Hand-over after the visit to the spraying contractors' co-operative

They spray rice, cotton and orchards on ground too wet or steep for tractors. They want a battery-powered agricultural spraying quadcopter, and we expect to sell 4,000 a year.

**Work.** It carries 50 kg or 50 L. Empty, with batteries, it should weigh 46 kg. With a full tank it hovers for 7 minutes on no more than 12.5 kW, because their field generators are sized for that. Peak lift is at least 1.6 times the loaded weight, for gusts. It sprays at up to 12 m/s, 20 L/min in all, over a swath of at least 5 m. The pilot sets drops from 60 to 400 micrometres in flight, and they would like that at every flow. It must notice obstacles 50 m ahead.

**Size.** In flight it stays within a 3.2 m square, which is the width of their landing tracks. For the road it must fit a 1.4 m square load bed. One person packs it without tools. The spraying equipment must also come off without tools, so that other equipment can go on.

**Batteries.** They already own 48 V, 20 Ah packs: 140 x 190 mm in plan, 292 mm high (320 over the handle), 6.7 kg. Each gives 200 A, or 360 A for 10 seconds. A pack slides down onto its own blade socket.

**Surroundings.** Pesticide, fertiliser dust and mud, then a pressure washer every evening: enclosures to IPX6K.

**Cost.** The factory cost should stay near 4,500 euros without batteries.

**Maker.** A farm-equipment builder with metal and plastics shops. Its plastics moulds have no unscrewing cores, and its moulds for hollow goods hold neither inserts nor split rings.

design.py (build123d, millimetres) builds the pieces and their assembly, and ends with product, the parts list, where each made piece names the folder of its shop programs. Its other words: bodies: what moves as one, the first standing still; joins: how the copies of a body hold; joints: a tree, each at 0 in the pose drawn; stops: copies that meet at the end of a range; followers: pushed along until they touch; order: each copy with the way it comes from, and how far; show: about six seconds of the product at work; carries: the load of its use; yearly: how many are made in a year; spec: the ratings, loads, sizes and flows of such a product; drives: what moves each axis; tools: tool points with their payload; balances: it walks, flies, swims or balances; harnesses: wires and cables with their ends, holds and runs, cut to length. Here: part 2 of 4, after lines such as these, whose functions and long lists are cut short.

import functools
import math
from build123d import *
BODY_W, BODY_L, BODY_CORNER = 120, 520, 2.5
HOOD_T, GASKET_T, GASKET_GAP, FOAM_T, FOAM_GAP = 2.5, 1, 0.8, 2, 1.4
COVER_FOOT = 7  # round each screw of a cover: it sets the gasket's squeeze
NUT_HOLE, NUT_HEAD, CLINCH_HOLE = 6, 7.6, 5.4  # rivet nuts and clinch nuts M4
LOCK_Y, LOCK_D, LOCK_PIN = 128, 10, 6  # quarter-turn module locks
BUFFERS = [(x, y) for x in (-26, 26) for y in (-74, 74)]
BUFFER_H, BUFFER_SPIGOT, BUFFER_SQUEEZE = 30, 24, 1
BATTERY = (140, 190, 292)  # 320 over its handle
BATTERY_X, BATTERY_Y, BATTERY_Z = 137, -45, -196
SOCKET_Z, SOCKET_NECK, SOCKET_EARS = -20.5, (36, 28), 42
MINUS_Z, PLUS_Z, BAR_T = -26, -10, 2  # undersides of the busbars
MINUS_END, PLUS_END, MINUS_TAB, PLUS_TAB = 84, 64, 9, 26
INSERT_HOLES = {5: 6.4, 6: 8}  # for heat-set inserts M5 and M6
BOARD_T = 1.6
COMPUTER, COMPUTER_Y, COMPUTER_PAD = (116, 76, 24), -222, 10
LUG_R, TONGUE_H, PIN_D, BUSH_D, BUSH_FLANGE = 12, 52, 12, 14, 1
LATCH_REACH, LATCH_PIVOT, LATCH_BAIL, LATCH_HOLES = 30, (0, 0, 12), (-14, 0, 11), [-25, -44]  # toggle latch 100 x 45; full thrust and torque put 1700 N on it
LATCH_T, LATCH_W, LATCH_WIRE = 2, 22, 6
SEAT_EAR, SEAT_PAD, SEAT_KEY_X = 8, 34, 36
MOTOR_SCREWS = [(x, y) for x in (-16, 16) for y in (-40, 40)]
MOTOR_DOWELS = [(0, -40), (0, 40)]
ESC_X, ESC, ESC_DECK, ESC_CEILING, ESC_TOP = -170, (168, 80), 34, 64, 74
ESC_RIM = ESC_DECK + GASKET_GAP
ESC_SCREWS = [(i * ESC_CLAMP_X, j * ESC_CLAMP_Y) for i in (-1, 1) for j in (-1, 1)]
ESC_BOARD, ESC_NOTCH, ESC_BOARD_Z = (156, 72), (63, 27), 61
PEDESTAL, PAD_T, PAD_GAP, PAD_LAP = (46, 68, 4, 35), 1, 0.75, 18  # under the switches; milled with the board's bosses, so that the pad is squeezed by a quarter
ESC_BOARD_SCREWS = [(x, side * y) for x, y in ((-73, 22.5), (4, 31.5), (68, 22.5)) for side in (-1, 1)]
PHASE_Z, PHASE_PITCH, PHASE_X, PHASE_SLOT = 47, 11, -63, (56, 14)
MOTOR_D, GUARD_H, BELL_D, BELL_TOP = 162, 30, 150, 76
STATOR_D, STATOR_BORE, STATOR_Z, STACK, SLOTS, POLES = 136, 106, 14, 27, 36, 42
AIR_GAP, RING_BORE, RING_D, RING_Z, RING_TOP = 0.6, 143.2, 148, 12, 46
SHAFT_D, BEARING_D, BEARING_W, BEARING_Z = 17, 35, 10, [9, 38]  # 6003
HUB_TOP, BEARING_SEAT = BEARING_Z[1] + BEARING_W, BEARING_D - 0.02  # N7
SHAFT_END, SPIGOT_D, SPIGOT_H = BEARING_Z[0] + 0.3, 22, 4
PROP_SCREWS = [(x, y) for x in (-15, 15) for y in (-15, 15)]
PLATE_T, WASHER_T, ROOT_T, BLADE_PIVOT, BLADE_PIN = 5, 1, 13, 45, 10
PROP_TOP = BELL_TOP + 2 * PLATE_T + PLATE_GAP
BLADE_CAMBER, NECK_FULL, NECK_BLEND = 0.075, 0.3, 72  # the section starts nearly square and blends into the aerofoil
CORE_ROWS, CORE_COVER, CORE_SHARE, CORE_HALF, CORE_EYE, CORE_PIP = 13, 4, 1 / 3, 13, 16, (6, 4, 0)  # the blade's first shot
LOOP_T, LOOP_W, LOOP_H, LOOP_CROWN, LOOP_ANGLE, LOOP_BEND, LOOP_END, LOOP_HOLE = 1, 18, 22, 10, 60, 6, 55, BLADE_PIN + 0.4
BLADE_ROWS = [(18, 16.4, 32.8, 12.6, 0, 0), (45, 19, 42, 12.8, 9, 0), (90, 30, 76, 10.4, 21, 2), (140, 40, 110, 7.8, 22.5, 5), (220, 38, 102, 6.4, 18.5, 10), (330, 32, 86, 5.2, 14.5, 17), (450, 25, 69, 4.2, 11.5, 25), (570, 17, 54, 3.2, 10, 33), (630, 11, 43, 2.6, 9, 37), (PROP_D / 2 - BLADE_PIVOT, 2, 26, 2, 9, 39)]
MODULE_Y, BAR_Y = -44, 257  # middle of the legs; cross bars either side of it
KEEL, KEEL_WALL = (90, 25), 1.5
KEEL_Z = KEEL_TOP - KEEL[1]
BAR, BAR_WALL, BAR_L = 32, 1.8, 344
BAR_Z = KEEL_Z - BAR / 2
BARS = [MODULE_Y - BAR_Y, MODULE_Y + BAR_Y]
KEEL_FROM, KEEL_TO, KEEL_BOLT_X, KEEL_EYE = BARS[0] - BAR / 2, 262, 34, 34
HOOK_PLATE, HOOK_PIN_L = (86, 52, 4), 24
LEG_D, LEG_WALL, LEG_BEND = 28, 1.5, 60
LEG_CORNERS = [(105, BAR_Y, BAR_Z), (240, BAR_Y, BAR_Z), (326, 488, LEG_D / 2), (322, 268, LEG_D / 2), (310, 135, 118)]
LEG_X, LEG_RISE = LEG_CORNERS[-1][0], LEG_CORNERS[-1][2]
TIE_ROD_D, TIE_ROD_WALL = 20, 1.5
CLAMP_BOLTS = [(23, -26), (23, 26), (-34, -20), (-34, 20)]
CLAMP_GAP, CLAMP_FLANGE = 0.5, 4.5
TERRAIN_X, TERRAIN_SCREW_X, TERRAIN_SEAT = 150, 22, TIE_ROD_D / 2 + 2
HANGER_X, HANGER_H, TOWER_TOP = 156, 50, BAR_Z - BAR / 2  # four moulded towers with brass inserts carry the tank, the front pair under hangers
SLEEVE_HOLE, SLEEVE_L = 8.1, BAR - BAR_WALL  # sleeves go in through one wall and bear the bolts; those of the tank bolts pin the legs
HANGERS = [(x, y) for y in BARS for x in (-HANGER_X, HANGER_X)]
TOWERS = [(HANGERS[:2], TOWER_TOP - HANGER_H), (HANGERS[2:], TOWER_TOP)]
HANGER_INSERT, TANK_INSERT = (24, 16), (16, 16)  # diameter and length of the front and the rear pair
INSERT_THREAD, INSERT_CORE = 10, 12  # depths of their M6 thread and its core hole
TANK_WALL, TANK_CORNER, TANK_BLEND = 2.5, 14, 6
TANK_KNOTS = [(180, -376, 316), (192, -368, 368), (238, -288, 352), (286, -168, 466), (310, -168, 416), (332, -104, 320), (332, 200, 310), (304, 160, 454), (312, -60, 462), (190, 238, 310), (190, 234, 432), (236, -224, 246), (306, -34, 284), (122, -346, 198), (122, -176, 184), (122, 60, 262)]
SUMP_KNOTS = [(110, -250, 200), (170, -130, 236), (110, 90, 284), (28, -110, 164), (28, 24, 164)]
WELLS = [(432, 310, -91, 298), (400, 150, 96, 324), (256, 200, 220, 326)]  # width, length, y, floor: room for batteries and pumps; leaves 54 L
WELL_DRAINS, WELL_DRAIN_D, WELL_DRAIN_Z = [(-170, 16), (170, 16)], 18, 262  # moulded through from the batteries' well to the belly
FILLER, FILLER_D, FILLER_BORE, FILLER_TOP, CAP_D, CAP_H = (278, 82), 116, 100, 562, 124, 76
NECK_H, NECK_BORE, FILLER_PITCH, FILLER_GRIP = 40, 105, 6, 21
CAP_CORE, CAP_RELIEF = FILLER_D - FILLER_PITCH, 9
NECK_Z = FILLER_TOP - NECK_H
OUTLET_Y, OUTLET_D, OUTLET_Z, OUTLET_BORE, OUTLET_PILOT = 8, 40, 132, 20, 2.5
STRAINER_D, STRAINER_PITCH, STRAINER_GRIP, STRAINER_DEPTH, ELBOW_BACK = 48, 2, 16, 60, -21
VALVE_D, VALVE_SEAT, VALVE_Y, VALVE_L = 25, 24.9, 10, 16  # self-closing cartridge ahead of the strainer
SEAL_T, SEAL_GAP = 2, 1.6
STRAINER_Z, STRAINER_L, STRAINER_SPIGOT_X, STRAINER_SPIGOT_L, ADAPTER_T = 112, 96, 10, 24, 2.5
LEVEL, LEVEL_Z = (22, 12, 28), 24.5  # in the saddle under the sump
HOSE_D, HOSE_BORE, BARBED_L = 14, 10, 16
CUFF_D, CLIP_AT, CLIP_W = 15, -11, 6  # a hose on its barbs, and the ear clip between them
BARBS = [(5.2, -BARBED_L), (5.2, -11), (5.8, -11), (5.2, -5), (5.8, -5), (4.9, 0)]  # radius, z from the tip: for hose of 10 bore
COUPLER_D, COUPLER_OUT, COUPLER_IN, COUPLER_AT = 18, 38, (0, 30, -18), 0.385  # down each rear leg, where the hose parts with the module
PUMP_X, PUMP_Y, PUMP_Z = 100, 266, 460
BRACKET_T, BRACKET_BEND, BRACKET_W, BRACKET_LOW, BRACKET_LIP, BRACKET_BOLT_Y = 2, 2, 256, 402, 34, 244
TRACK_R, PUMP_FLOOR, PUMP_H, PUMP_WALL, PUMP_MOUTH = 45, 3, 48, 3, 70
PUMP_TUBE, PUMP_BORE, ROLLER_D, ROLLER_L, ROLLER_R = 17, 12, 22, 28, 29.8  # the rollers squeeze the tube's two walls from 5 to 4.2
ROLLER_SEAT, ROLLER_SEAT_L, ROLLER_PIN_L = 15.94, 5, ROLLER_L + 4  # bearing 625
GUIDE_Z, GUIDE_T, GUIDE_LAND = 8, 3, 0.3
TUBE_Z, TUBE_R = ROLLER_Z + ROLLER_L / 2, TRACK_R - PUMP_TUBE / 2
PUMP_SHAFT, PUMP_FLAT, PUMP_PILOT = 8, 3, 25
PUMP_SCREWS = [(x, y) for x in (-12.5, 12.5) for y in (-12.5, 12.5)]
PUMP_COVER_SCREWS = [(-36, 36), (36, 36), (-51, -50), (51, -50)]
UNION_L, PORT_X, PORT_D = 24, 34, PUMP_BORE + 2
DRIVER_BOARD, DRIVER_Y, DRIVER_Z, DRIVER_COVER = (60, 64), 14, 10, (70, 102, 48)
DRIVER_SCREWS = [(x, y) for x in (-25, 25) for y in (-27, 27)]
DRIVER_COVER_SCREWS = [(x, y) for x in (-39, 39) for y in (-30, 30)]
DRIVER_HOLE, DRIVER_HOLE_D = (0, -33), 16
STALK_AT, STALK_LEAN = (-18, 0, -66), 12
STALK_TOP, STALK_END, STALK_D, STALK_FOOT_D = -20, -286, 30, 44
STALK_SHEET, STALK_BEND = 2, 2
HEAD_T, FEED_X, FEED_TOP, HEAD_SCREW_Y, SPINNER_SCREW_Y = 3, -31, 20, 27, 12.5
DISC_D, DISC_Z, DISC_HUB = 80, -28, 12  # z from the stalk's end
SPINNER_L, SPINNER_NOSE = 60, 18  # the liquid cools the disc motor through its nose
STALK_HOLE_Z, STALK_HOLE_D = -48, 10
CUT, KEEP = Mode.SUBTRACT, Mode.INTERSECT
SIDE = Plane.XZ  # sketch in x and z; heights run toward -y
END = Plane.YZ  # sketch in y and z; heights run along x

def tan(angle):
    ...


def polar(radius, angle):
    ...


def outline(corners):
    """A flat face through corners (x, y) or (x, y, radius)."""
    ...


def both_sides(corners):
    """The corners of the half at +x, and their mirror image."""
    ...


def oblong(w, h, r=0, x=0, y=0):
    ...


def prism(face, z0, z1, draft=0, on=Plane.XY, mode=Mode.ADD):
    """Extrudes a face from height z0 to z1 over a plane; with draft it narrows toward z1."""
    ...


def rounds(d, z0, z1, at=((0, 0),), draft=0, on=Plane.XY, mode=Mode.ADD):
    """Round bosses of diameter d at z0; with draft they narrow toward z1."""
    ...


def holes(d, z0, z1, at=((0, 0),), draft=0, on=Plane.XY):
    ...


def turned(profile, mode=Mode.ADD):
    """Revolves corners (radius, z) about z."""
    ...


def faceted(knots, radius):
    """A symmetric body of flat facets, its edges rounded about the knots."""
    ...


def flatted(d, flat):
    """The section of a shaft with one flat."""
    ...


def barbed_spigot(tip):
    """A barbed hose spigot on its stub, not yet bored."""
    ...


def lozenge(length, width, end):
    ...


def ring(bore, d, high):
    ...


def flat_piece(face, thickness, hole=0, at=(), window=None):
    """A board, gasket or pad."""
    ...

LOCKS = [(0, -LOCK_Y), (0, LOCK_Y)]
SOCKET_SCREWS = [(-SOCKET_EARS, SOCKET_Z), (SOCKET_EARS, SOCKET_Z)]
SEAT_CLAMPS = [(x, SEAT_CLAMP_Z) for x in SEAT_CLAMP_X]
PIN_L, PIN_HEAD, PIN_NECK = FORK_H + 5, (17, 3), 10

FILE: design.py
def case_casting():
    """The speed controller's finned case as it leaves the dies."""
    with BuildPart() as case:
        prism(oblong(*ESC, 8), ESC_RIM, ESC_CEILING + 1.8, 2)
        fillet(case.edges().group_by(Axis.Z)[-1], 3)
        for y in range(-27, 28, 9):
            prism(oblong(ESC[0] - 16, 2.3, 1, 0, y), ESC_CEILING + 1, ESC_TOP, 2)
        rounds(8, ESC_CEILING + 1, ESC_TOP - 3, ESC_BOARD_SCREWS, 2)
        with BuildPart(mode=CUT) as room:
            prism(oblong(ESC[0] - 3.6, ESC[1] - 3.6, 6.2), ESC_RIM, ESC_CEILING, 2)
            fillet(room.edges().group_by(Axis.Z)[-1], 1.2)
            for x, y in ESC_SCREWS:
                prism(oblong(9.6, 16, 4.6, x, y + math.copysign(3.2, y)), ESC_CEILING + 1, ESC_RIM, 2, mode=CUT)
            holes(7.4, ESC_CEILING, ESC_BOARD_Z - 0.4, ESC_BOARD_SCREWS, 6)
            prism(oblong(*PEDESTAL), ESC_CEILING, ESC_BOARD_Z + PAD_GAP - 0.4, 6, mode=CUT)
    return case.part


def make_controller_case():
    with BuildPart() as case:
        add(case_casting())
        holes(4, ESC_RIM, ESC_RIM + 13, ESC_SCREWS)
        holes(3.3, ESC_RIM, ESC_RIM + 16, ESC_SCREWS)
        holes(8, ESC_BOARD_Z - 1, ESC_BOARD_Z, ESC_BOARD_SCREWS)
        prism(oblong(*PEDESTAL), ESC_BOARD_Z, ESC_BOARD_Z + PAD_GAP, mode=CUT)
        holes(3, ESC_BOARD_Z, ESC_BOARD_Z + 6, ESC_BOARD_SCREWS)
        holes(2.5, ESC_BOARD_Z, ESC_BOARD_Z + 7.5, ESC_BOARD_SCREWS)
        prism(oblong(*PHASE_SLOT, 6, 0, PHASE_Z), ESC[0] / 2 - 4, ESC[0] / 2, on=END, mode=CUT)
    return case.part


def make_controller_gasket():
    return flat_piece(oblong(*ESC, 8), GASKET_T, 4.5, ESC_SCREWS, oblong(ESC[0] - 12, ESC[1] - 24, 6))


def make_thermal_pad():
    """Drawn free; two of the board's bosses locate it."""
    length, width, corner, x = PEDESTAL
    return flat_piece(oblong(length + PAD_LAP, width, corner, x - PAD_LAP / 2), PAD_T, 7.4, ESC_BOARD_SCREWS[2:4])


def make_controller_board():
    (x, y), (u, v) = (size / 2 for size in ESC_BOARD), ESC_NOTCH
    return flat_piece(outline(both_sides([(u, -y, 2), (u, -v, 2), (x, -v, 2), (x, v, 2), (u, v, 2), (u, y, 2)])), BOARD_T, 3.2, ESC_BOARD_SCREWS)


GROMMET_HOLES = [(k * PHASE_PITCH, 0) for k in (-1, 0, 1)]
AUX_Y, AUX_D = 21.5, 6


def make_lead_grommet():
    """Passes three phases, and the atomizer's lead, through the controller's end.."""
    with BuildPart() as grommet:
        prism(oblong(PHASE_SLOT[0] + 5, PHASE_SLOT[1] + 5, 8), 0, 2)
        prism(oblong(PHASE_SLOT[0] + 0.3, PHASE_SLOT[1] + 0.3, 6.1), 0, -4)
        prism(oblong(PHASE_SLOT[0] + 1.3, PHASE_SLOT[1] + 1.3, 6.6), -2, -4, 10)  # lip behind the wall
        holes(8.2, -4, 2, GROMMET_HOLES)  # for leads of 8.5
        holes(AUX_D - 0.4, -4, 2, [(AUX_Y, 0)])
    return grommet.part


# Motors and propellers

CARRIER_TOP, BELL_DECK, DRUM_R = 36, 60, 33
RING_SPIGOT = RING_TOP - 3.5
BELL_RIB, BELL_BOSS, BELL_BOSS_Z, BELL_BLEND = 3.6, 11, 53, 1.2  # under the drum


def base_casting():
    r, seat = MOTOR_D / 2, STATOR_BORE / 2
    with BuildPart() as base:
        turned([(0, 0), (r - 1, 0, 5), (r, GUARD_H), (r - 1.6, GUARD_H), (r - 2.6, 2.4, 3), (seat + 2, 2.4, 1), (seat + 1.7, STATOR_Z + 0.5), (seat + 1, STATOR_Z + 0.5), (seat + 0.4, CARRIER_TOP), (seat - 1.4, CARRIER_TOP), (seat - 3, 2.4, 1), (22, 2.4, 2), (20.2, HUB_TOP + 0.5), (0, HUB_TOP + 0.5)])
        with PolarLocations(36, 6, 30):  # spokes between hub and stator carrier
            prism(oblong(33, 3.2), 2, 24, 1.5)
        rounds(11.6, 2, 13, MOTOR_SCREWS, 2)
        rounds(9, 2, 11, MOTOR_DOWELS, 2)
        for x, y in MOTOR_SCREWS:  # ties to the carrier
            prism(Pos(x, y) * Rot(0, 0, math.degrees(math.atan2(y, x))) * oblong(9, 3.6, 0, 5), 2, 12, 2)
        holes(BEARING_D - 0.8, 0, BEARING_Z[0] + BEARING_W - 0.5, draft=2)
        holes(BEARING_D - 0.8, HUB_TOP + 0.5, BEARING_Z[1] + 0.5, draft=3)
        holes(31, HUB_TOP, 10, draft=1)
        holes(4.4, 13, 0, MOTOR_SCREWS, 1.5)
        holes(3.4, 0, 7, MOTOR_DOWELS, 1.5)
        with PolarLocations(2 - PHASE_X, 8):  # air inlets; the phases pass through one
            prism(oblong(16, 36, 4), 0, 2.4, 5, mode=CUT)
    return base.part


def make_motor_base():
    with BuildPart() as base:
        add(base_casting())
        turned([(STATOR_BORE / 2 - 0.03, STATOR_Z), (60, STATOR_Z), (60, 40), (STATOR_BORE / 2 - 0.03, 40)], CUT)
        holes(50, HUB_TOP, HUB_TOP + 1)
        holes(BEARING_SEAT, 0, BEARING_Z[0] + BEARING_W)
        holes(BEARING_SEAT, HUB_TOP, BEARING_Z[1])
        holes(31.5, 0, HUB_TOP)
        holes(BEARING_D + 1, 0, 1, draft=45)
        holes(BEARING_D + 1, HUB_TOP, HUB_TOP - 1, draft=45)
        holes(6, 0, 13, MOTOR_SCREWS)
        holes(3.97, 0, 7.5, MOTOR_DOWELS)
    return base.part


def bell_rib():
    """Ties a screw's boss to hub and drum, against the propeller's tilting moment"""
    at, wall, top = math.hypot(*PROP_SCREWS[0]), DRUM_R - 1.5, BELL_TOP - 2
    with BuildPart() as rib:
        prism(oblong(2 * DRUM_R, BELL_RIB, 0, at), top, HUB_TOP, 2)
        rounds(BELL_BOSS, top, HUB_TOP + 1, [(at, 0)], 2)
        fillet([edge for edge in rib.edges(Select.NEW) if edge.length > BELL_BOSS], BELL_BLEND)
        prism(outline([(10, HUB_TOP + 0.5), (14.5, BELL_BOSS_Z, 5), (26.5, BELL_BOSS_Z), (28, BELL_DECK + 2), (wall, BELL_DECK + 2), (wall, top), (10, top)]), -BELL_BOSS, BELL_BOSS, on=SIDE, mode=KEEP)
    return rib.part


def bell_casting():
    r, inner = BELL_D / 2, RING_BORE / 2 - 1.8
    with BuildPart() as bell:
        turned([(7, HUB_TOP - 0.5), (11.2, HUB_TOP - 0.5), (12, BELL_TOP - 3), (DRUM_R - 2.4, BELL_TOP - 3), (DRUM_R - 1.8, BELL_DECK - 2, 2), (inner - 0.6, BELL_DECK - 2, 1), (inner, RING_SPIGOT), (inner + 2.2, RING_SPIGOT), (inner + 2.4, RING_TOP - 0.5), (r, RING_TOP - 0.5), (r - 0.2, RING_TOP + 2.5), (r - 3, RING_TOP + 5), (r - 3.5, BELL_DECK, 2), (DRUM_R, BELL_DECK, 1), (DRUM_R - 0.6, BELL_TOP + 0.5, 2), (8, BELL_TOP + 0.5)])
        with PolarLocations(0, 4, 45):
            add(bell_rib())
        fillet(bell.edges(Select.NEW).filter_by_position(Axis.Z, HUB_TOP, BELL_TOP - 4), BELL_BLEND)  # ribs to hub and drum
        fillet(bell.faces().filter_by(Plane.XY).filter_by_position(Axis.Z, BELL_TOP - 4, BELL_TOP - 2).edges(), 1)  # all round the drum's ceiling
        with BuildPart(mode=Mode.PRIVATE) as vane:
            prism(outline([(DRUM_R - 1.5, BELL_DECK - 1), (r - 6, BELL_DECK - 1), (r - 6.5, BELL_DECK + 5), (DRUM_R - 1.5, BELL_TOP - 7)]), -2, 2, on=SIDE)  # a spanner passes over it to the blade nuts
            prism(oblong(200, 2.4), BELL_DECK - 1, BELL_TOP, 2, mode=KEEP)
        with PolarLocations(0, 12, 15):
            add(vane.part)
        holes(17, BELL_DECK, BELL_DECK - 2, [polar(56, 30 * k) for k in range(12)], 5)
        holes(4.6, BELL_BOSS_Z, BELL_TOP + 0.5, PROP_SCREWS, 1.5)
    return bell.part


def make_motor_bell():
    with BuildPart() as bell:
        add(bell_casting())
        turned([(RING_BORE / 2 - 0.02, 40), (80, 40), (80, RING_TOP), (RING_BORE / 2 - 0.02, RING_TOP)], CUT)
        holes(80, BELL_TOP, BELL_TOP + 1)
        holes(30, HUB_TOP - 1, HUB_TOP)
        holes(SHAFT_D - 0.04, HUB_TOP, BELL_TOP)  # pressed on the shaft
        holes(SHAFT_D + 1.2, BELL_TOP, BELL_TOP - 1, draft=45)
        holes(6, BELL_TOP, BELL_TOP - 12, PROP_SCREWS)
        holes(5, BELL_TOP, BELL_BOSS_Z, PROP_SCREWS)
    return bell.part


def make_rotor_ring():
    """The magnets' back iron."""
    return ring(RING_BORE, RING_D, RING_TOP - RING_Z)


def make_motor_shaft():
    """Its head carries the lift and centres the propeller."""
    r, top = SHAFT_D / 2, BELL_TOP + SPIGOT_H
    with BuildPart() as shaft:
        turned([(0, SHAFT_END), (r - 0.6, SHAFT_END), (r, SHAFT_END + 1), (r, BELL_TOP), (SPIGOT_D / 2, BELL_TOP), (SPIGOT_D / 2, top - 0.5), (SPIGOT_D / 2 - 0.5, top), (0, top)])
        holes(6, SHAFT_END, SHAFT_END + 12)
        holes(5, SHAFT_END, SHAFT_END + 15)
        holes(11, top, top - 44)
    return shaft.part


def make_hub_plate():
    with BuildPart() as plate:
        prism(outline(both_sides([(20, -24, 10), (BLADE_PIVOT + 17, -16, 12), (BLADE_PIVOT + 17, 16, 12), (20, 24, 10)])), 0, PLATE_T)
        holes(SPIGOT_D + 0.3, 0, PLATE_T)
        holes(6.4, 0, PLATE_T, PROP_SCREWS)
        holes(BLADE_PIN, 0, PLATE_T, both_sides([(BLADE_PIVOT, 0)]))
    return plate.part


def make_hub_loop():
    """The arched strap over the hub. Under the bolts' heads it keeps their shoulders short of the lower face, so the nuts set the blades' friction."""
    foot, lean = LOOP_CROWN + LOOP_H / tan(LOOP_ANGLE), LOOP_T * tan(LOOP_ANGLE / 2)
    half = [(LOOP_CROWN, LOOP_H, LOOP_BEND), (foot, 0, LOOP_T + 2), (LOOP_END, 0), (LOOP_END, LOOP_T), (foot + lean, LOOP_T, 2), (LOOP_CROWN + lean, LOOP_H + LOOP_T, LOOP_BEND + LOOP_T)]
    with BuildPart() as loop:
        prism(outline(both_sides(half)), -LOOP_W / 2, LOOP_W / 2, on=SIDE)
        holes(LOOP_HOLE, 0, LOOP_T, both_sides([(BLADE_PIVOT, 0)]))
    return loop.part


def blade_rows(count=26):
    """The rows at even steps along smooth curves."""
    rows = []
    for k in range(count):
        s = k * (len(BLADE_ROWS) - 1) / (count - 1)
        i = min(int(s), len(BLADE_ROWS) - 2)
        t, (b, c) = s - i, BLADE_ROWS[i : i + 2]
        a = BLADE_ROWS[i - 1] if i else [2 * u - v for u, v in zip(b, c)]
        d = BLADE_ROWS[i + 2] if i + 2 < len(BLADE_ROWS) else [2 * v - u for u, v in zip(b, c)]
        rows.append([q + t * (r - p + t * (2 * p - 5 * q + 4 * r - w + t * (3 * (q - r) + w - p))) / 2 for p, q, r, w in zip(a, b, c, d)])
    return rows


def skin(row, s, side):
    """The point at share s of the chord on the upper (1) or lower (-1) face, or on the camber line (0)."""
    x, lead, chord, thick, pitch, rise = row
    y = lead - s * chord
    camber = 4 * BLADE_CAMBER * chord * s * (1 - s) * min((x - BLADE_ROWS[0][0]) / 100, 1)
    power = NECK_FULL + (1 - NECK_FULL) * min((x - BLADE_ROWS[0][0]) / NECK_BLEND, 1)
    half = 0.5 + (thick - 1) / 2 * (2.6 * math.sqrt(s) * (1 - s)) ** power
    return Vector(x, y, rise + y * tan(pitch) + camber + side * half)


def aerofoil(row, side):
    return [skin(row, s, side) for s in (0, 0.03, 0.1, 0.2, 0.33, 0.5, 0.7, 0.87, 1)]


def curved_section(upper, lower):
    skins = [Edge.make_spline(points, parameters=list(range(len(points)))) for points in (upper, lower[::-1])]
    return Face(Wire([skins[0], Edge.make_line(upper[-1], lower[-1]), skins[1], Edge.make_line(lower[0], upper[0])]))


def core_section(row, out):
    """The middle layer of a section; it narrows as out goes from 0 at the root to 1 at the core's end."""
    first, last = CORE_COVER / row[2] + 0.1 * out, 0.88 - 0.3 * out
    return curved_section(*([skin(row, first + (last - first) * k / 5, side * CORE_SHARE) for k in range(6)] for side in (1, -1)))


@functools.cache
def whole_blade():
    """A pair lifts 255 N at 1650 rpm and 16 N m, and 455 N at 2120 rpm and 30 N m."""
    with BuildPart() as blade:
        loft([curved_section(aerofoil(row, 1), aerofoil(row, -1)) for row in blade_rows()])
        with BuildPart():  # root
            for side in (-1, 1):
                prism(outline([(-17, -17, 14), (20, -17, 1), (20, 17, 1), (-17, 17, 14)]), 0, side * ROOT_T / 2, 1.5)
                holes(BLADE_PIN + 0.34, side * ROOT_T / 2, 0, draft=0.6)
    return blade.part


@functools.cache
def blade_core():
    """The first shot, untrimmed: its eye and two pips hold it in the middle of the second mould."""
    rows = blade_rows()[:CORE_ROWS]
    x, y, z = skin(rows[-2], 0.33, 0)
    with BuildPart() as core:
        loft([core_section(row, k / (CORE_ROWS - 1)) for k, row in enumerate(rows)], ruled=True)
        for side in (-1, 1):
            prism(outline([(-CORE_HALF, -CORE_HALF, 10), (20, -CORE_HALF), (20, CORE_HALF), (-CORE_HALF, CORE_HALF, 10)]), 0, side * ROOT_T * CORE_SHARE / 2, 1.5)
            rounds(CORE_EYE, 0, side * ROOT_T / 2, draft=1.5)
            prism(oblong(*CORE_PIP, x, y), z, z + side * ROOT_T / 2, 3)
    return core.part


@functools.cache
def make_blade_core_ccw():
    with BuildPart() as core:
        add(blade_core())
        add(whole_blade(), mode=KEEP)
    return core.part


@functools.cache
def make_blade_ccw():
    """Solid, but moulded in two shots of one nylon that fuse, so that the thick root has no voids."""
    with BuildPart() as blade:
        add(whole_blade())
        add(blade_core(), mode=CUT)
    return blade.part


def make_blade_core_cw():
    with BuildPart() as core:
        add(make_blade_core_ccw())
        mirror(about=Plane.XZ, mode=Mode.REPLACE)
    return core.part


def make_blade_cw():
    with BuildPart() as blade:
        add(make_blade_ccw())
        mirror(about=Plane.XZ, mode=Mode.REPLACE)
    return blade.part


# Spray module


@functools.cache
def tank_body(inset=0):
    """The tank's outside, or with an inset the room in it."""
    with BuildPart() as body:
        add([faceted(knots, TANK_CORNER - inset) for knots in (TANK_KNOTS, SUMP_KNOTS)])
        prism(outline(both_sides([(10 + inset / 2, -380 + inset, 8 + inset), (34 + 1.5 * inset, -400)])), 200, 420, mode=CUT)  # stiffening groove
        for w, l, y, floor in WELLS:
            with BuildPart(mode=CUT) as well:
                prism(oblong(w + 2 * inset, l + 2 * inset, 24 + inset, y=y), 500, floor - inset, 1)
                fillet(well.edges().group_by(Axis.Z)[0], 10 + inset)
            fillet(body.edges(Select.NEW), TANK_BLEND - inset)
        with BuildPart() as towers:
            rounds(74 - 2 * inset, 385, TOWER_TOP - HANGER_H - inset, HANGERS[:2], 10)
            rounds(42 - 2 * inset, 435, TOWER_TOP - inset, HANGERS[2:], 3)
            fillet([top.edge() for top in towers.faces() if top.normal_at().Z > 0.99], 6 - inset)
        fillet(body.edges(Select.NEW), 3 + inset)
        with BuildPart(mode=CUT) as nests:
            for (at, top), (d, length) in zip(TOWERS, (HANGER_INSERT, TANK_INSERT)):
                rounds(d + 2 * inset, top + 1, top - length - inset, at, 1)
            fillet([floor.edge() for floor in nests.faces() if floor.normal_at().Z < -0.99], 1 + inset)
        fillet(body.edges(Select.NEW), 0.5 + inset / 2)
        with BuildPart(mode=CUT):
            for end in (-50, 50):
                rounds(WELL_DRAIN_D + 2 * inset, WELL_DRAIN_Z, WELL_DRAIN_Z + end, WELL_DRAINS, -4)
        fillet(body.edges(Select.NEW), TANK_BLEND - inset)
        with BuildPart() as necks:
            rounds(FILLER_D - 2 * inset, 340, NECK_Z - inset, both_sides([FILLER]))
            fillet(necks.edges().group_by(Axis.Z)[-1], 3.5 - inset / 2)
        fillet(body.edges(Select.NEW), TANK_BLEND + inset)
        with BuildPart() as outlet:
            rounds(OUTLET_D - 2 * inset, 170, OUTLET_Z + inset, [(0, OUTLET_Y)])
            fillet(outlet.edges().group_by(Axis.Z)[0], 3.5 - inset / 2)
        fillet(body.edges(Select.NEW), 3 + inset)
    return body.part


def make_tank():
    with BuildPart() as tank:
        add(tank_body())
        add(tank_body(TANK_WALL), mode=CUT)
        holes(FILLER_BORE, NECK_Z, NECK_Z - 5, both_sides([FILLER]))
        holes(OUTLET_BORE, OUTLET_Z, OUTLET_Z + 5, [(0, OUTLET_Y)])
    return tank.part


def neck_moulding():
    r, bore, pilot = FILLER_D / 2, NECK_BORE / 2, FILLER_BORE / 2 - 0.2
    with BuildPart() as neck:
        turned([(pilot - 2, -2.5), (pilot - 0.3, -2.5), (pilot, 0), (r + 0.6, 0), (r + 0.2, NECK_H), (bore, NECK_H), (bore - 0.4, 3, 1), (pilot - 1.8, 3)])
    return neck.part


def make_filler_neck():
    """Thread 116 x 6. Spin-welded on the tank, whose mould has no split neck rings."""
    with BuildPart() as neck:
        add(neck_moulding())
        turned([(FILLER_D / 2, 10), (CAP_D / 2, 10), (CAP_D / 2, NECK_H), (FILLER_D / 2, NECK_H)], CUT)
    return neck.part


def cap_moulding():
    r, core = CAP_D / 2, CAP_CORE / 2
    skirt = [(r - 2, -CAP_H), (FILLER_D / 2 + 0.9, -FILLER_GRIP - 2), (core + 0.1, -FILLER_GRIP), (core - 0.15, 0), (0, 0)]
    with BuildPart() as cap:
        turned([(0, 2.5), (r - 1.5, 2.5, 2), (r, -CAP_H), *skirt])
        with PolarLocations(r, 16):  # grip ribs
            prism(oblong(6.6, 5, 1.4, 0.4), -CAP_H, -2, 1)
        turned([(0, -CAP_H), *skirt], CUT)
        holes(12.2, 0, 2.5)
    return cap.part


def make_filler_cap():
    """z = 0 is the seal's seat; two turns of thread 116 x 6 shut it."""
    with BuildPart() as cap:
        add(cap_moulding())
        holes(FILLER_D, -CAP_H, -CAP_RELIEF)  # cut, not moulded on an unscrewing core
        holes(FILLER_D + 0.2, -CAP_RELIEF, -0.2)
    return cap.part


def make_filler_seal():
    """Drawn free: it springs into the relief behind the cap's thread, and stays in the cap.."""
    return ring(FILLER_BORE, FILLER_D + 0.6, SEAL_T)


OUTLET_SEAT = OUTLET_Z - STRAINER_Z


def elbow_cores():
    """The rooms in the outlet elbow: toward the tank, and along valve and strainer."""
    seat, r = VALVE_D / 2, STRAINER_D / 2 - 3.5
    with BuildPart() as upper:
        turned([(0, 5), (8, 5), (8.3, OUTLET_SEAT + OUTLET_PILOT), (0, OUTLET_SEAT + OUTLET_PILOT)])
    with BuildPart() as barrel:
        revolve(outline([(0, ELBOW_BACK + 3.5), (10.5, ELBOW_BACK + 3.5), (10.8, VALVE_Y), (seat - 0.66, VALVE_Y), (seat - 0.5, VALVE_Y + VALVE_L), (r - 0.7, VALVE_Y + VALVE_L + 8), (r, STRAINER_L), (0, STRAINER_L)]), Axis.Y)
    return upper.part, barrel.part


def elbow_moulding():
    r, pilot, top, start = STRAINER_D / 2 - 1.4, OUTLET_BORE / 2 - 0.2, OUTLET_SEAT + OUTLET_PILOT, STRAINER_L - STRAINER_GRIP
    with BuildPart() as elbow:
        revolve(outline([(0, ELBOW_BACK), (1.4, ELBOW_BACK), (13.4, ELBOW_BACK + 1), (15.2, VALVE_Y + VALVE_L - 1), (r, VALVE_Y + VALVE_L + 7), (r, start - 4), (r + 1.4, start), (r + 1.4, STRAINER_L), (0, STRAINER_L)]), Axis.Y)
        turned([(0, 0), (11.4, 0), (11.4, OUTLET_SEAT - 4), (OUTLET_D / 2 - 3, OUTLET_SEAT - 3), (OUTLET_D / 2 - 3, OUTLET_SEAT), (pilot, OUTLET_SEAT), (pilot - 0.3, top), (0, top)])
        add(list(elbow_cores()), mode=CUT)
        for side in (-1, 1):  # notches for the hose adapter
            prism(oblong(4, 4, 0, side * (r + 1), STRAINER_L), -2.2, 2.2, mode=CUT)
    return elbow.part


def make_outlet_elbow():
    """Its flange is spin-welded flat on the tank's outlet; its barrel holds valve and strainer, and ends in M48 x 2."""
    with BuildPart() as elbow:
        add(elbow_moulding())
        holes(VALVE_SEAT, -VALVE_Y, -STRAINER_L, on=SIDE)
    return elbow.part


STRAINER_SPIGOTS = both_sides([(STRAINER_SPIGOT_X, 0)])


def make_hose_adapter():
    """Stands still with both suction hoses while its nut turns, and squeezes the strainer's rim until its skirt seats."""
    with BuildPart() as adapter:
        rounds(STRAINER_D - 2.5, -SEAL_GAP, ADAPTER_T, draft=1)
        holes(STRAINER_D - 4.3, -SEAL_GAP, 0, draft=1)
        for side in (-1, 1):  # keys
            prism(oblong(0.7, 4, 0, side * (STRAINER_D / 2 - 1.75)), -SEAL_GAP, -SEAL_GAP - 1.7)
        add([Pos(at) * barbed_spigot(STRAINER_SPIGOT_L) for at in STRAINER_SPIGOTS])
        holes(8.1, 0, STRAINER_SPIGOT_L, STRAINER_SPIGOTS, 0.6)
    return adapter.part


def strainer_nut_moulding():
    with BuildPart() as nut:
        rounds(STRAINER_D + 6, -STRAINER_GRIP, 3, draft=1)
        with PolarLocations(STRAINER_D / 2 + 3.5, 8):
            prism(oblong(4, 3, 1), -STRAINER_GRIP, 1, 1)
        holes(STRAINER_D - STRAINER_PITCH + 0.15, -STRAINER_GRIP, 0, draft=0.55)
        holes(STRAINER_D - 7, 0, 3, draft=1)  # passes over both hoses and their clips
    return nut.part


def make_strainer_nut():
    """z = 0 is its shoulder; M48 x 2. Its first two turns let the strainer back, and the stop valve shuts the tank."""
    with BuildPart() as nut:
        add(strainer_nut_moulding())
        holes(STRAINER_D, -STRAINER_GRIP, 0)
        holes(STRAINER_D + 0.2, -4, 0)
    return nut.part


def make_tank_hanger():
    """Its tube stands on the tank's insert and bears the bolt; its skirt steadies it on the tower."""
    roof = HANGER_H - 3
    with BuildPart() as hanger:
        turned([(19, 0), (21.5, 0), (21.45, 2), (BAR / 2, HANGER_H, 1.5), (3.75, HANGER_H), (3.25, 0), (6.2, 0), (6.7, roof, 0.8), (BAR / 2 - 2.2, roof, 0.8)])
    return hanger.part


def tower_insert(d, length):
    """All four are melted in solid, then drilled and tapped in one set-up, in a jig with the frame's bolt pattern that centres on the rear pair.."""
    with BuildPart() as insert:
        rounds(d, 0, -length, draft=1)  # its knurl is left out
        chamfer(insert.edges().group_by(Axis.Z)[0], 1)
        holes(6, 0, -INSERT_THREAD)
        holes(5, 0, -INSERT_CORE)
    return insert.part


def make_hanger_insert():
    """In a front tower: as the tank shrinks, its thread lies up to 6 off centre.."""
    return tower_insert(*HANGER_INSERT)


def make_tank_insert():
    """In a rear tower: as the tank shrinks, its thread lies up to 1.7 off centre.."""
    return tower_insert(*TANK_INSERT)


SUMP_Z = SUMP_KNOTS[-1][2] - TANK_CORNER


def make_tank_saddle():
    """Rubber block on the cross member under the sump."""
    top = SUMP_Z - LEG_RISE + 1
    with BuildPart() as saddle:
        prism(outline(both_sides([(13, -14.5, 12), (21, top, 2)])), -15, 15)
        holes(TIE_ROD_D - 0.6, -15, 15)
        prism(oblong(LEVEL[0] - 0.6, LEVEL[1] - 0.6, 2, 0, LEVEL_Z), -15, 15, mode=CUT)
    return saddle.part


LEG_PATH = [(x, -y, z) for x, y, z in LEG_CORNERS] + LEG_CORNERS[::-1]


def make_leg():
    with BuildPart() as leg:
        with BuildLine():
            path = FilletPolyline(LEG_PATH, radius=LEG_BEND)
        with BuildSketch(Plane(LEG_PATH[0], z_dir=(1, 0, 0))):
            Circle(LEG_D / 2)
            Circle(LEG_D / 2 - LEG_WALL, mode=CUT)
        sweep(path=path)
        holes(SLEEVE_HOLE, BAR_Z - LEG_D, BAR_Z + LEG_D, [(HANGER_X, -BAR_Y), (HANGER_X, BAR_Y)])
    return leg.part

BAR_HOLES = both_sides([(KEEL_BOLT_X, 0), (HANGER_X, 0)])


def make_cross_bar():
    with BuildPart() as bar:
        with BuildSketch(END):
            RectangleRounded(BAR, BAR, 3)
            RectangleRounded(BAR - 2 * BAR_WALL, BAR - 2 * BAR_WALL, 3 - BAR_WALL, mode=CUT)
        extrude(amount=BAR_L / 2, both=True)
        holes(6.4, -BAR, BAR, BAR_HOLES)
        holes(SLEEVE_HOLE, 0, BAR, both_sides([(HANGER_X, 0)]))
        holes(SLEEVE_HOLE, 0, -BAR, both_sides([(KEEL_BOLT_X, 0)]))
    return bar.part


KEEL_BOLTS = both_sides([(KEEL_BOLT_X, y) for y in BARS])
HOOK_BOLTS = both_sides([(KEEL_BOLT_X, y) for _, y in LOCKS])
BRACKET_BOLTS = both_sides([(KEEL_BOLT_X, BRACKET_BOLT_Y)])
KEEL_SLEEVES = KEEL_BOLTS + HOOK_BOLTS + BRACKET_BOLTS


def make_keel():
    with BuildPart() as keel:
        with BuildSketch(SIDE.offset(-KEEL_TO)):
            RectangleRounded(*KEEL, 3)
            RectangleRounded(KEEL[0] - 2 * KEEL_WALL, KEEL[1] - 2 * KEEL_WALL, 3 - KEEL_WALL, mode=CUT)
        extrude(amount=KEEL_TO - KEEL_FROM)
        holes(6.4, -20, 20, KEEL_BOLTS)
        holes(5.5, -20, 20, HOOK_BOLTS + BRACKET_BOLTS)
        holes(SLEEVE_HOLE, 0, 20, KEEL_SLEEVES)
        holes(BUFFER_SPIGOT, 0, 20, BUFFERS)
        holes(KEEL_EYE, 0, 20, LOCKS)
    return keel.part


def make_hook_bracket():
    """The lock's cross pin passes the slot and turns under it.."""
    return flat_piece(lozenge(*HOOK_PLATE[:2], 28), HOOK_PLATE[2], 5.5, both_sides([(KEEL_BOLT_X, 0)]), oblong(LOCK_D + 0.6, HOOK_PIN_L + 3, 4))


def make_cross_member():
    with BuildPart() as member:
        with BuildSketch(END):
            Circle(TIE_ROD_D / 2)
            Circle(TIE_ROD_D / 2 - TIE_ROD_WALL, mode=CUT)
        extrude(amount=LEG_X - LEG_D / 2 - 1, both=True)
        holes(4.5, -20, 20, [(TERRAIN_X + side * TERRAIN_SCREW_X, 0) for side in (-1, 1)])
    return member.part


def make_leg_clamp():
    """One of two halves that join cross member and leg."""
    with BuildPart() as clamp:
        rounds(LEG_D + 7, -50, 50, on=SIDE)
        rounds(TIE_ROD_D + 7, -70, 0, on=END)
        prism(oblong(160, 160), CLAMP_GAP, CLAMP_FLANGE)
        prism(outline([(31, -40, 8), (31, 40, 8), (-21, 40, 4), (-24, 28, 4), (-52, 28, 8), (-52, -28, 8), (-24, -28, 4), (-21, -40, 4)]), CLAMP_GAP, 20, 2, mode=KEEP)
        holes(LEG_D, -50, 50, on=SIDE)
        holes(TIE_ROD_D, -70, 0, on=END)
        holes(5.6, CLAMP_GAP, CLAMP_FLANGE, CLAMP_BOLTS, 1)
    return clamp.part


# Pumps: y is up, z points aft

PUMPS = [(-PUMP_X, 0), (PUMP_X, 0)]  # left, right
PUMP_PORTS = (-PORT_X, PORT_X)
BRACKET_TOP = KEEL_Z - PUMP_Z
DRIVER_POSTS = [(x, y + DRIVER_Y) for x, y in DRIVER_SCREWS]


def bracket_holes():
    holes(PUMP_PILOT + 0.3, 0, -BRACKET_T, PUMPS)
    holes(4.5, 0, -BRACKET_T, [(px + x, y) for px, _ in PUMPS for x, y in PUMP_SCREWS])
    holes(3.4, 0, -BRACKET_T, DRIVER_POSTS)
    holes(CLINCH_HOLE, 0, -BRACKET_T, DRIVER_COVER_SCREWS)
    holes(DRIVER_HOLE_D, 0, -BRACKET_T, [DRIVER_HOLE])


def make_pump_bracket():
    low, t = BRACKET_LOW - PUMP_Z, BRACKET_T
    with BuildPart() as bracket:
        prism(outline([(low, 0), (BRACKET_TOP, 0, BRACKET_BEND + t), (BRACKET_TOP, -BRACKET_LIP), (BRACKET_TOP - t, -BRACKET_LIP), (BRACKET_TOP - t, -t, BRACKET_BEND), (low, -t)]), -BRACKET_W / 2, BRACKET_W / 2, on=END)
        bracket_holes()
        holes(5.5, -BRACKET_TOP, t - BRACKET_TOP, [(x, y - PUMP_Y) for x, y in BRACKET_BOLTS], on=SIDE)
    return bracket.part


def pump_plan(grow):
    r = TRACK_R + grow
    return outline(both_sides([(r, -PUMP_MOUTH - grow, 1 + grow), (r, r, r)]))


def make_pump_housing():
    with BuildPart() as housing:
        prism(pump_plan(PUMP_WALL + 0.2), PUMP_H, 0, 0.5)
        rounds(8.6, PUMP_H, 0, PUMP_COVER_SCREWS, 0.5)
        prism(pump_plan(0.2), PUMP_H, PUMP_FLOOR, 0.5, mode=CUT)
        holes(3.5, PUMP_H, PUMP_H - 16, PUMP_COVER_SCREWS, 0.5)
        holes(3.6, 0, PUMP_H - 19, PUMP_COVER_SCREWS, 0.5)
        holes(PUMP_PILOT + 0.1, 0, PUMP_FLOOR)
        holes(4.5, 0, PUMP_FLOOR, PUMP_SCREWS)
        for x in PUMP_PORTS:  # seats of the unions
            holes(PORT_D, PUMP_MOUTH - 1, PUMP_MOUTH + 4, [(x, TUBE_Z)], on=SIDE)
    return housing.part


def make_pump_cover():
    with BuildPart() as cover:
        prism(pump_plan(PUMP_WALL + 0.2), 0, 2)
        rounds(10, 0, 2, PUMP_COVER_SCREWS)
        with BuildPart():  # locating lip
            prism(pump_plan(0), 0, -1.5)
            prism(Face(pump_plan(0).wire().offset_2d(-1.2)), 0, -1.5, mode=CUT)
        holes(4.5, 0, 2, PUMP_COVER_SCREWS)
    return cover.part


ROLLER_ANGLES = [90, 210, 330]
ROLLERS = [polar(ROLLER_R, a) for a in ROLLER_ANGLES]


def make_guide_disc():
    """Two of these, hub to hub, carry the rollers and keep the tube on its track."""
    with BuildPart() as disc:
        rounds(2 * TRACK_R - 6, 0, GUIDE_T, draft=1)
        rounds(15, GUIDE_T, TUBE_Z - GUIDE_Z, draft=1)
        rounds(8, GUIDE_T, GUIDE_T + GUIDE_LAND, ROLLERS)
        holes(5.02, GUIDE_T + GUIDE_LAND - 2.1, GUIDE_T + GUIDE_LAND, ROLLERS)  # blind: the pins are captive
        prism(Rot(0, 0, 90) * flatted(PUMP_SHAFT + 0.34, PUMP_FLAT + 0.17), TUBE_Z - GUIDE_Z, 0, 0.55, mode=CUT)
    return disc.part


def roller_moulding():
    r = ROLLER_D / 2
    with BuildPart() as roller:
        turned([(7, 0), (r - 0.6, 0), (r - 0.13, 0.5), (r, ROLLER_L / 2), (r - 0.13, ROLLER_L - 0.5), (r - 0.6, ROLLER_L), (7.3, ROLLER_L)])
    return roller.part


def make_pump_roller():
    with BuildPart() as roller:
        add(roller_moulding())
        holes(ROLLER_SEAT, 0, ROLLER_SEAT_L)
        holes(ROLLER_SEAT, ROLLER_L, ROLLER_L - ROLLER_SEAT_L)
        for end, way in ((0, 1), (ROLLER_L, -1)):
            holes(ROLLER_SEAT + 0.6, end, end + way, draft=45)
    return roller.part


UNION_TAIL, UNION_BORE, UNION_FLANGE = 20, 7.8, PORT_D / 2 + 2


def make_hose_union():
    """Its bead snaps behind the pump's wall; barbs for the hose outside and the tube inside."""
    outer, inner = [(r, UNION_L + z) for r, z in BARBS[::-1]], [(r + (PUMP_BORE - HOSE_BORE) / 2, -UNION_TAIL - z) for r, z in BARBS[1:]]
    port = PORT_D / 2
    with BuildPart() as union:
        turned([(0, UNION_L), *outer, (6, 2.5), (UNION_FLANGE, 2.35), (UNION_FLANGE, 0.15), (port - 0.05, 0), (port - 0.05, -3.2), (port + 0.4, -3.2), (port - 0.8, -6), *inner, (0, -UNION_TAIL)])
        holes(UNION_BORE, UNION_L, -UNION_TAIL, draft=0.55)
    return union.part


def driver_flange():
    return oblong(DRIVER_COVER[0] + 19, DRIVER_COVER[1] + 4, 8)


def make_driver_cover():
    w, l, h = DRIVER_COVER
    with BuildPart() as cover:
        prism(driver_flange(), 0, 2.5, 1)
        prism(oblong(w - 1, l, 7), 2.5, h, 1.5)
        fillet(cover.edges().group_by(Axis.Z)[-1], 4)
        with BuildPart(mode=CUT) as room:
            prism(oblong(w - 5, l - 4, 5), 0, h - 2, 1.5)
            fillet(room.edges().group_by(Axis.Z)[-1], 2)
        rounds(COVER_FOOT, 0, -FOAM_GAP, DRIVER_COVER_SCREWS)
        holes(4.6, -FOAM_GAP, 2.5, DRIVER_COVER_SCREWS, 1)
    return cover.part


def make_driver_gasket():
    return flat_piece(driver_flange(), FOAM_T, COVER_FOOT + 0.2, DRIVER_COVER_SCREWS, oblong(DRIVER_COVER[0] - 5, DRIVER_COVER[1] - 4, 5))


def make_spray_board():
    return flat_piece(oblong(*DRIVER_BOARD, 3), BOARD_T, 3.2, DRIVER_SCREWS)


# Atomizers

STALK_PLACE = Pos(STALK_AT) * Rot(0, -STALK_LEAN, 0)
STALK_BOLTS = [((v := (STALK_PLACE.inverse() * Pos(x, 0, z)).position).X, v.Z) for x, z in SEAT_CLAMPS[:2]]
STALK_CHEEK = [(16, 8), (26, 20, 4), (27.5, 29.5, 4), (-24, 40.5, 4), (-25, 28, 4), (-16, 8)]
HEAD_SCREWS = [(0, -HEAD_SCREW_Y), (0, HEAD_SCREW_Y)]
SPINNER_SCREWS = [(0, -SPINNER_SCREW_Y), (0, SPINNER_SCREW_Y)]
STALK_LIP = 15


def make_stalk_bracket():
    t = STALK_SHEET
    with BuildPart() as bracket:
        prism(outline([(STALK_LIP, 0), (STALK_LIP, t), (-SEAT_EAR, t, STALK_BEND), (-SEAT_EAR, 8), (-SEAT_EAR - t, 8), (-SEAT_EAR - t, 0, STALK_BEND + t)]), -16, 16, on=END)
        prism(outline(STALK_CHEEK), SEAT_EAR, SEAT_EAR + t, on=SIDE)
        holes(5.5, SEAT_EAR, SEAT_EAR + t, STALK_BOLTS, on=SIDE)
        holes(6.4, 0, t)
    return bracket.part


def make_stalk():
    r0, r1, seat = STALK_D / 2, STALK_FOOT_D / 2, INSERT_HOLES[6] / 2
    with BuildPart() as stalk:
        turned([(0, STALK_TOP), (r0, STALK_TOP, 2), (r1, STALK_END), (0, STALK_END)])
        rounds(7, STALK_END, STALK_END + 11, HEAD_SCREWS, 1)
        prism(oblong(2.6, 2 * HEAD_SCREW_Y), STALK_END, STALK_END + 10, 1)
        turned([(0, STALK_TOP), (seat, STALK_TOP), (seat - 0.11, STALK_TOP - 11), (seat + 3.4, STALK_TOP - 11), (seat + 3.6, STALK_TOP - 3), (r0 - 1.9, STALK_TOP - 3, 1), (r1 - 2, STALK_END), (0, STALK_END)], CUT)
        holes(2.5, STALK_END, STALK_END + 11, HEAD_SCREWS, 0.6)
        holes(STALK_HOLE_D, 0, -r1, [(0, STALK_HOLE_Z)], on=SIDE)  # the motor's lead leaves here
    return stalk.part


def head_plan():
    return outline([(24, -16, 18), (24, 16, 18), (0, 36, 7), (FEED_X - 10, 6, 8), (FEED_X - 10, -6, 8), (0, -36, 7)])


def make_atomizer_plate():
    """Carries the disc's motor and the spigot for hose of 10 bore."""
    with BuildPart() as plate:
        prism(head_plan(), -HEAD_T, 0, 1)
        add(Pos(FEED_X, 0) * barbed_spigot(FEED_TOP))
        holes(8.1, -HEAD_T, FEED_TOP, [(FEED_X, 0)], 0.6)
        turned([(18.2, 0), (19.8, 0), (19.6, 2.5), (18.3, 2.5)])  # pilot in the stalk
        holes(SPINNER_NOSE + 0.1, -HEAD_T, 0)
        holes(3.3, -HEAD_T, 0, HEAD_SCREWS + SPINNER_SCREWS)
    return plate.part


def dish_plan(wall=0):
    rim = outline([(21, -20, 19), (21, 20, 19), (-8, 20, 16), (FEED_X - 8, 5, 7), (FEED_X - 8, -5, 7), (-8, -20, 16)])
    return Face(rim.wire().offset_2d(-wall)) if wall else rim


def make_atomizer_funnel():
    """Leads the liquid to a mouth round the disc's hub."""
    with BuildPart() as funnel:
        prism(head_plan(), 0, -2, 1)
        prism(dish_plan(), 0, -10, 10)
        rounds(24, -9, -14, draft=2)
        rounds(COVER_FOOT, 0, FOAM_GAP, HEAD_SCREWS)
        prism(dish_plan(2), 0, -8, 10, mode=CUT)
        holes(20, -8, -14, draft=2)
        holes(3.4, FOAM_GAP, -2, HEAD_SCREWS, 1)
    return funnel.part


def make_funnel_gasket():
    return flat_piece(head_plan(), FOAM_T, COVER_FOOT + 0.2, HEAD_SCREWS, dish_plan(2))


def make_atomizer_disc():
    """Ribs form channels from an inlet space; a groove near their ends cuts the streams."""
    r = DISC_D / 2
    with BuildPart() as disc:
        rounds(DISC_D, 0, 2, draft=2)
        rounds(12, 2, DISC_HUB, draft=1)
        with PolarLocations(0, 24):
            prism(oblong(17, 1.4, 0, r - 15.5), 2, 7, 1)
            prism(oblong(4, 1.4, 0, r - 3), 2, 7, 1)
        prism(flatted(6.24, 2.62), DISC_HUB, 0, 0.55, mode=CUT)
    return disc.part


# Standard parts

CAP_HEADS = {4: (7, 4, 3), 5: (8.5, 5, 4), 6: (10, 6, 5)}  # ISO 4762: head, its height, key
BUTTON_HEADS = {3: (5.7, 1.65, 2), 4: (7.6, 2.2, 2.5), 5: (9.5, 2.75, 3), 6: (10.5, 3.3, 4)}  # ISO 7380
PAN_HEADS = {2.9: (5.5, 2.4), 4.2: (8, 3.5)}
NUTS = {4: (7, 3.2, 5), 5: (8, 4.7, 6.2), 6: (10, 5.2, 7), 8: (13, 6.8, 9.2)}  # ISO 7040: across flats, hexagon's height, height


def hexagon(flats):
    return outline([polar(flats / math.sqrt(3), 60 * k) for k in range(6)])


@functools.cache
def make_cap_screw(d, length):
    head, high, key = CAP_HEADS[d]
    with BuildPart() as screw:
        turned([(0, -length), (0.4 * d, -length), (d / 2, 0.1 * d - length), (d / 2, 0), (head / 2, 0), (head / 2, 0.9 * high), (0.45 * head, high), (0, high)])
        prism(hexagon(key), high, 0.45 * high, mode=CUT)
    return screw.part


@functools.cache
def make_button_screw(d, length):
    head, high, key = BUTTON_HEADS[d]
    with BuildPart() as screw:
        turned([(0, -length), (0.4 * d, -length), (d / 2, 0.1 * d - length), (d / 2, 0), (head / 2, 0), (head / 2, 0.2 * high), (0.4 * head, 0.65 * high), (0.25 * head, high), (0, high)])
        prism(hexagon(key), high, 0.4 * high, mode=CUT)
    return screw.part


@functools.cache
def make_tapping_screw(d, length):
    head, high = PAN_HEADS[d]
    with BuildPart() as screw:
        turned([(0, -length), (0.1 * d, -length), (d / 2, 0.8 * d - length), (d / 2, 0), (head / 2, 0), (head / 2, 0.58 * high), (0.34 * head, high), (0, high)])
        with PolarLocations(0, 2, angular_range=180):
            prism(oblong(d, d / 5), high, 0.46 * high, mode=CUT)
    return screw.part


@functools.cache
def make_lock_nut(d):
    flats, low, high = NUTS[d]
    with BuildPart() as nut:
        prism(hexagon(flats), 0, low)
        rounds(0.94 * flats, low, high, draft=20)
        holes(d, 0, high)
    return nut.part


def make_dowel(d, length):
    with BuildPart() as pin:
        rounds(d, 0, length)
        chamfer(pin.edges().filter_by(GeomType.CIRCLE), d / 10)
    return pin.part


def make_insert(d, length):
    # The knurl, 0.7 larger, melts into the wall and is left out
    with BuildPart() as insert:
        rounds(INSERT_HOLES[d] + 0.06, 0, -length, draft=0.55)
        holes(d, 0, -length)
    return insert.part


def make_standoff():
    with BuildPart() as standoff:
        prism(hexagon(5.5), 0, DRIVER_Z)
        holes(3, 0, DRIVER_Z)
    return standoff.part


def make_e_clip():
    with BuildPart() as clip:
        add(ring(PIN_NECK, 20, 1.2))
        prism(outline([(0, -4.15), (4, -4.15), (11, -5.5), (11, 5.5), (4, 4.15), (0, 4.15)]), 0, 1.2, mode=CUT)
    return clip.part


def make_hinge_bush():
    with BuildPart() as bush:
        turned([(PIN_D / 2, -16), (BUSH_D / 2 - 0.3, -16), (BUSH_D / 2 + 0.02, -15.2), (BUSH_D / 2 + 0.02, 0), (10, 0), (10, BUSH_FLANGE), (PIN_D / 2, BUSH_FLANGE)])
    return bush.part


SHOULDER_L = PROP_TOP - BELL_TOP


def make_blade_bolt():
    r = BLADE_PIN / 2 - 0.01
    with BuildPart() as bolt:
        turned([(0, -13), (3.2, -13), (4, -12.2), (4, 0), (r, 0), (r, SHOULDER_L), (8, SHOULDER_L), (8, SHOULDER_L + 7), (0, SHOULDER_L + 7)])
        prism(hexagon(5), SHOULDER_L + 7, SHOULDER_L + 2.8, mode=CUT)
    return bolt.part


@functools.cache
def make_rivet_nut():
    # Drawn before it is set
    r, head = NUT_HOLE / 2 - 0.02, NUT_HEAD / 2
    with BuildPart() as nut:
        turned([(2, -10), (r, -10), (r, r - head), (head, 0), (2.35, 0), (2.35, -5), (2, -5)])
    return nut.part


def make_clinch_nut():
    with BuildPart() as nut:
        turned([(2, -0.9), (CLINCH_HOLE / 2, -0.9), (CLINCH_HOLE / 2, 0), (3.95, 0), (3.95, 2), (2, 2)])
    return nut.part


def make_o_ring(bore, cord):
    with BuildPart() as seal:
        Torus((bore + cord) / 2, cord / 2)
    return seal.part


def make_saddle_washer():
    """Its origin lies on the tube's axis."""
    with BuildPart() as washer:
        rounds(13, 6, TERRAIN_SEAT)
        holes(TIE_ROD_D, -10, 10, on=END)
        holes(4.4, 0, TERRAIN_SEAT)
    return washer.part


def make_blanking_plug():
    with BuildPart() as plug:
        turned([(0, -8), (2.4, -8), (3.4, -6), (AUX_D / 2, -6), (AUX_D / 2, 0), (4, 0), (4, 1.5), (0, 1.5)])
    return plug.part


def make_grommet(hole, bore, wall):
    r = hole / 2
    with BuildPart() as grommet:
        turned([(bore / 2, -2), (r + 2.5, -2, 1), (r + 2.5, 0), (r, 0), (r, wall), (r + 2.5, wall), (r + 2.5, wall + 2, 1), (bore / 2, wall + 2)])
    return grommet.part


def make_hose_tie(tube, hose, z):
    with BuildPart() as strap:
        rounds(tube + 2.8, -4, 4, on=END)
        rounds(hose + 2.8, -4, 4, [(0, z)], on=END)
        prism(oblong(12, 6, 0, 0, -tube / 2 - 1), -5, 5, on=END)
        holes(tube, -5, 5, on=END)
        holes(hose, -5, 5, [(0, z)], on=END)
    return strap.part


@functools.cache
def make_hose_clip(d):
    with BuildPart() as band:
        rounds(d + 1.2, 0, CLIP_W)
        prism(oblong(6, 3.4, 1, 0, d / 2 + 1.4), 0, CLIP_W)  # the ear, pinched shut
        holes(d, 0, CLIP_W)
    return band.part


def make_hose_coupling():
    _, reach, z = COUPLER_IN
    with BuildPart() as coupling:
        rounds(COUPLER_D, z - 8, 18)
        prism(oblong(12, 6, 2, 0, -COUPLER_D / 2), 7, 16)  # thumb latch
        add([barbed_spigot(COUPLER_OUT), Pos(0, 0, z) * Rot(-90, 0, 0) * barbed_spigot(reach)])
        holes(7.8, z - 5, COUPLER_OUT)
        holes(7.6, 0, -reach, [(0, z)], on=SIDE)
    return coupling.part


def make_stalk_mount():
    with BuildPart() as mount:
        rounds(25, 0, STALK_TOP)
        rounds(6, 10, STALK_TOP - 10)
    return mount.part


# Units that are bought whole

BLADE_CONTACTS = [(16, y) for y in (-16, 16)]


def make_latch_base():
    """The latch's back lies on z = 0; its bail reaches toward +x."""
    half, pivot = LATCH_W / 2 - LATCH_T - 0.15, [LATCH_PIVOT[::2]]
    with BuildPart() as base:
        prism(outline([(-6, 0), (6, 0), (6, 18, 6), (-6, 18, 6)]), -half, half, on=SIDE)
        prism(oblong(20, 2 * (half - LATCH_T)), LATCH_T, 20, mode=CUT)
        prism(oblong(57, 2 * half, 0, -22.5), 0, LATCH_T)
        prism(oblong(LATCH_T, 8, 0, -34.5), 0, 18.5)  # safety catch, on which the shut lever lies
        rounds(5, -LATCH_W / 2 - 0.7, LATCH_W / 2 + 0.7, pivot, on=SIDE)
        holes(5.3, 0, LATCH_T, [(x, 0) for x in LATCH_HOLES])
    return base.part


def make_latch_lever():
    half = LATCH_W / 2
    with BuildPart() as lever:
        prism(outline([(8, 3, 8), (8, 20.5, 8), (-42, 20.5), (-42, 17), (-20, 3, 6)]), -half, half, on=SIDE)
        prism(oblong(120, LATCH_W - 2 * LATCH_T), 0, 22, mode=CUT)
        prism(outline([(0, 18.5), (0, 20.5), (-54, 20.5), (-62, 23.5), (-62, 21.5), (-54, 18.5)]), -half, half, on=SIDE)
        holes(5.1, -half, half, [LATCH_PIVOT[::2]], on=SIDE)
        holes(10.1, -half, half, [LATCH_BAIL[::2]], on=SIDE)
        holes(10.5, 18, 21, [(x, 0) for x in LATCH_HOLES])  # for the driver
    return lever.part


def make_latch_bail():
    """A U-bolt through a trunnion; its nuts set the pull and take up wear."""
    (x, _, z), y, end = LATCH_BAIL, LATCH_W / 2 + LATCH_WIRE, LATCH_REACH + LATCH_WIRE / 2 + 0.06
    with BuildPart() as bail:
        with BuildLine():
            path = FilletPolyline((x - 11, -y, z), (end, -y, z), (end, y, z), (x - 11, y, z), radius=LATCH_WIRE)
        with BuildSketch(Plane(path @ 0, z_dir=(1, 0, 0))):
            Circle(LATCH_WIRE / 2)
        sweep(path=path)
        rounds(10, -y - 5.5, y + 5.5, [(x, z)], on=SIDE)
        for side in (-1, 1):
            for face in (-1, 1):
                prism(Pos(side * y, z) * Rot(0, 0, 30) * hexagon(10), x + face * 4.8, x + face * 8, on=END)
    return bail.part


def make_battery():
    """Its inner face looks to -x; a T-slot there runs on the socket and keeps the pack under its barb."""
    w, l, h = BATTERY
    seat = SOCKET_Z + 17 - BATTERY_Z
    with BuildPart() as battery:
        prism(oblong(w, l, 12), 0, h)
        chamfer(battery.edges().group_by(Axis.Z)[0], 3)
        prism(outline([(w / 2 - 24, h + 1), (w / 2 + 1, h + 1), (w / 2 + 1, h - 22)]), -l, l, on=SIDE, mode=CUT)
        with BuildSketch(END.offset(-24)):  # handle
            add(outline(both_sides([(80, h), (56, h + 28, 12)])))
            add(outline(both_sides([(56, h), (46, h + 18, 6)])), mode=CUT)
        extrude(amount=14, both=True)
        for z in range(30, 250, 24):  # cooling grooves
            for side in (-1, 1):
                prism(oblong(w - 44, 6, 0, 0, side * l / 2), z, z + 10, mode=CUT)
        prism(oblong(46, 61, 0, -w / 2), 0, seat, mode=CUT)
        prism(oblong(14.4, 72, 0, 15.8 - w / 2), 0, seat, mode=CUT)
        for x, y in BLADE_CONTACTS:
            prism(oblong(3, 18, 0, x + BODY_W / 2 - BATTERY_X, y), seat, seat + 16, mode=CUT)
    return battery.part


def make_charge_gauge():
    return flat_piece(oblong(36, 100, 8), 1.5)


def make_battery_socket():
    """x = 0 lies on the main body's wall; two terminals reach under the busbars."""
    with BuildPart() as socket:
        prism(oblong(2 * SOCKET_EARS + 14, 34, 4, 0, SOCKET_Z), 0, 3, on=END)
        prism(oblong(60, 34, 3, 0, SOCKET_Z), 3, 16, on=END)
        prism(oblong(68, 34, 3, 0, SOCKET_Z), 16, 28, on=END)
        prism(oblong(SOCKET_NECK[0] - 0.4, SOCKET_NECK[1] - 0.4, 4, 0, SOCKET_Z), 0, -6, on=END)
        for x, y in BLADE_CONTACTS:
            prism(oblong(3, 16, 0, x, y), SOCKET_Z + 17, SOCKET_Z + 31)
        for x, z in ((MINUS_TAB, MINUS_Z), (PLUS_TAB, PLUS_Z)):
            prism(oblong(14, 5, 0, 0, z - 2.5), -6, x - BODY_W / 2 - 7, on=END)
            holes(5, z, z - 5, [(x - BODY_W / 2, 0)])
        holes(4.5, 0, 3, SOCKET_SCREWS, on=END)
    return socket.part


def make_flight_computer():
    w, l, h = COMPUTER
    with BuildPart() as computer:
        prism(oblong(w, l, 5), 0, h)
        for x in range(-48, 49, 8):
            prism(oblong(4, l, 0, x), h, h - 3, mode=CUT)
    return computer.part


def make_radar(w, h, deep, screws):
    with BuildPart() as radar:
        prism(oblong(w, h, 12), 0, deep, 6)
        fillet(radar.edges().group_by(Axis.Z)[-1], 6)
        holes(4, 0, 9, screws)
    return radar.part
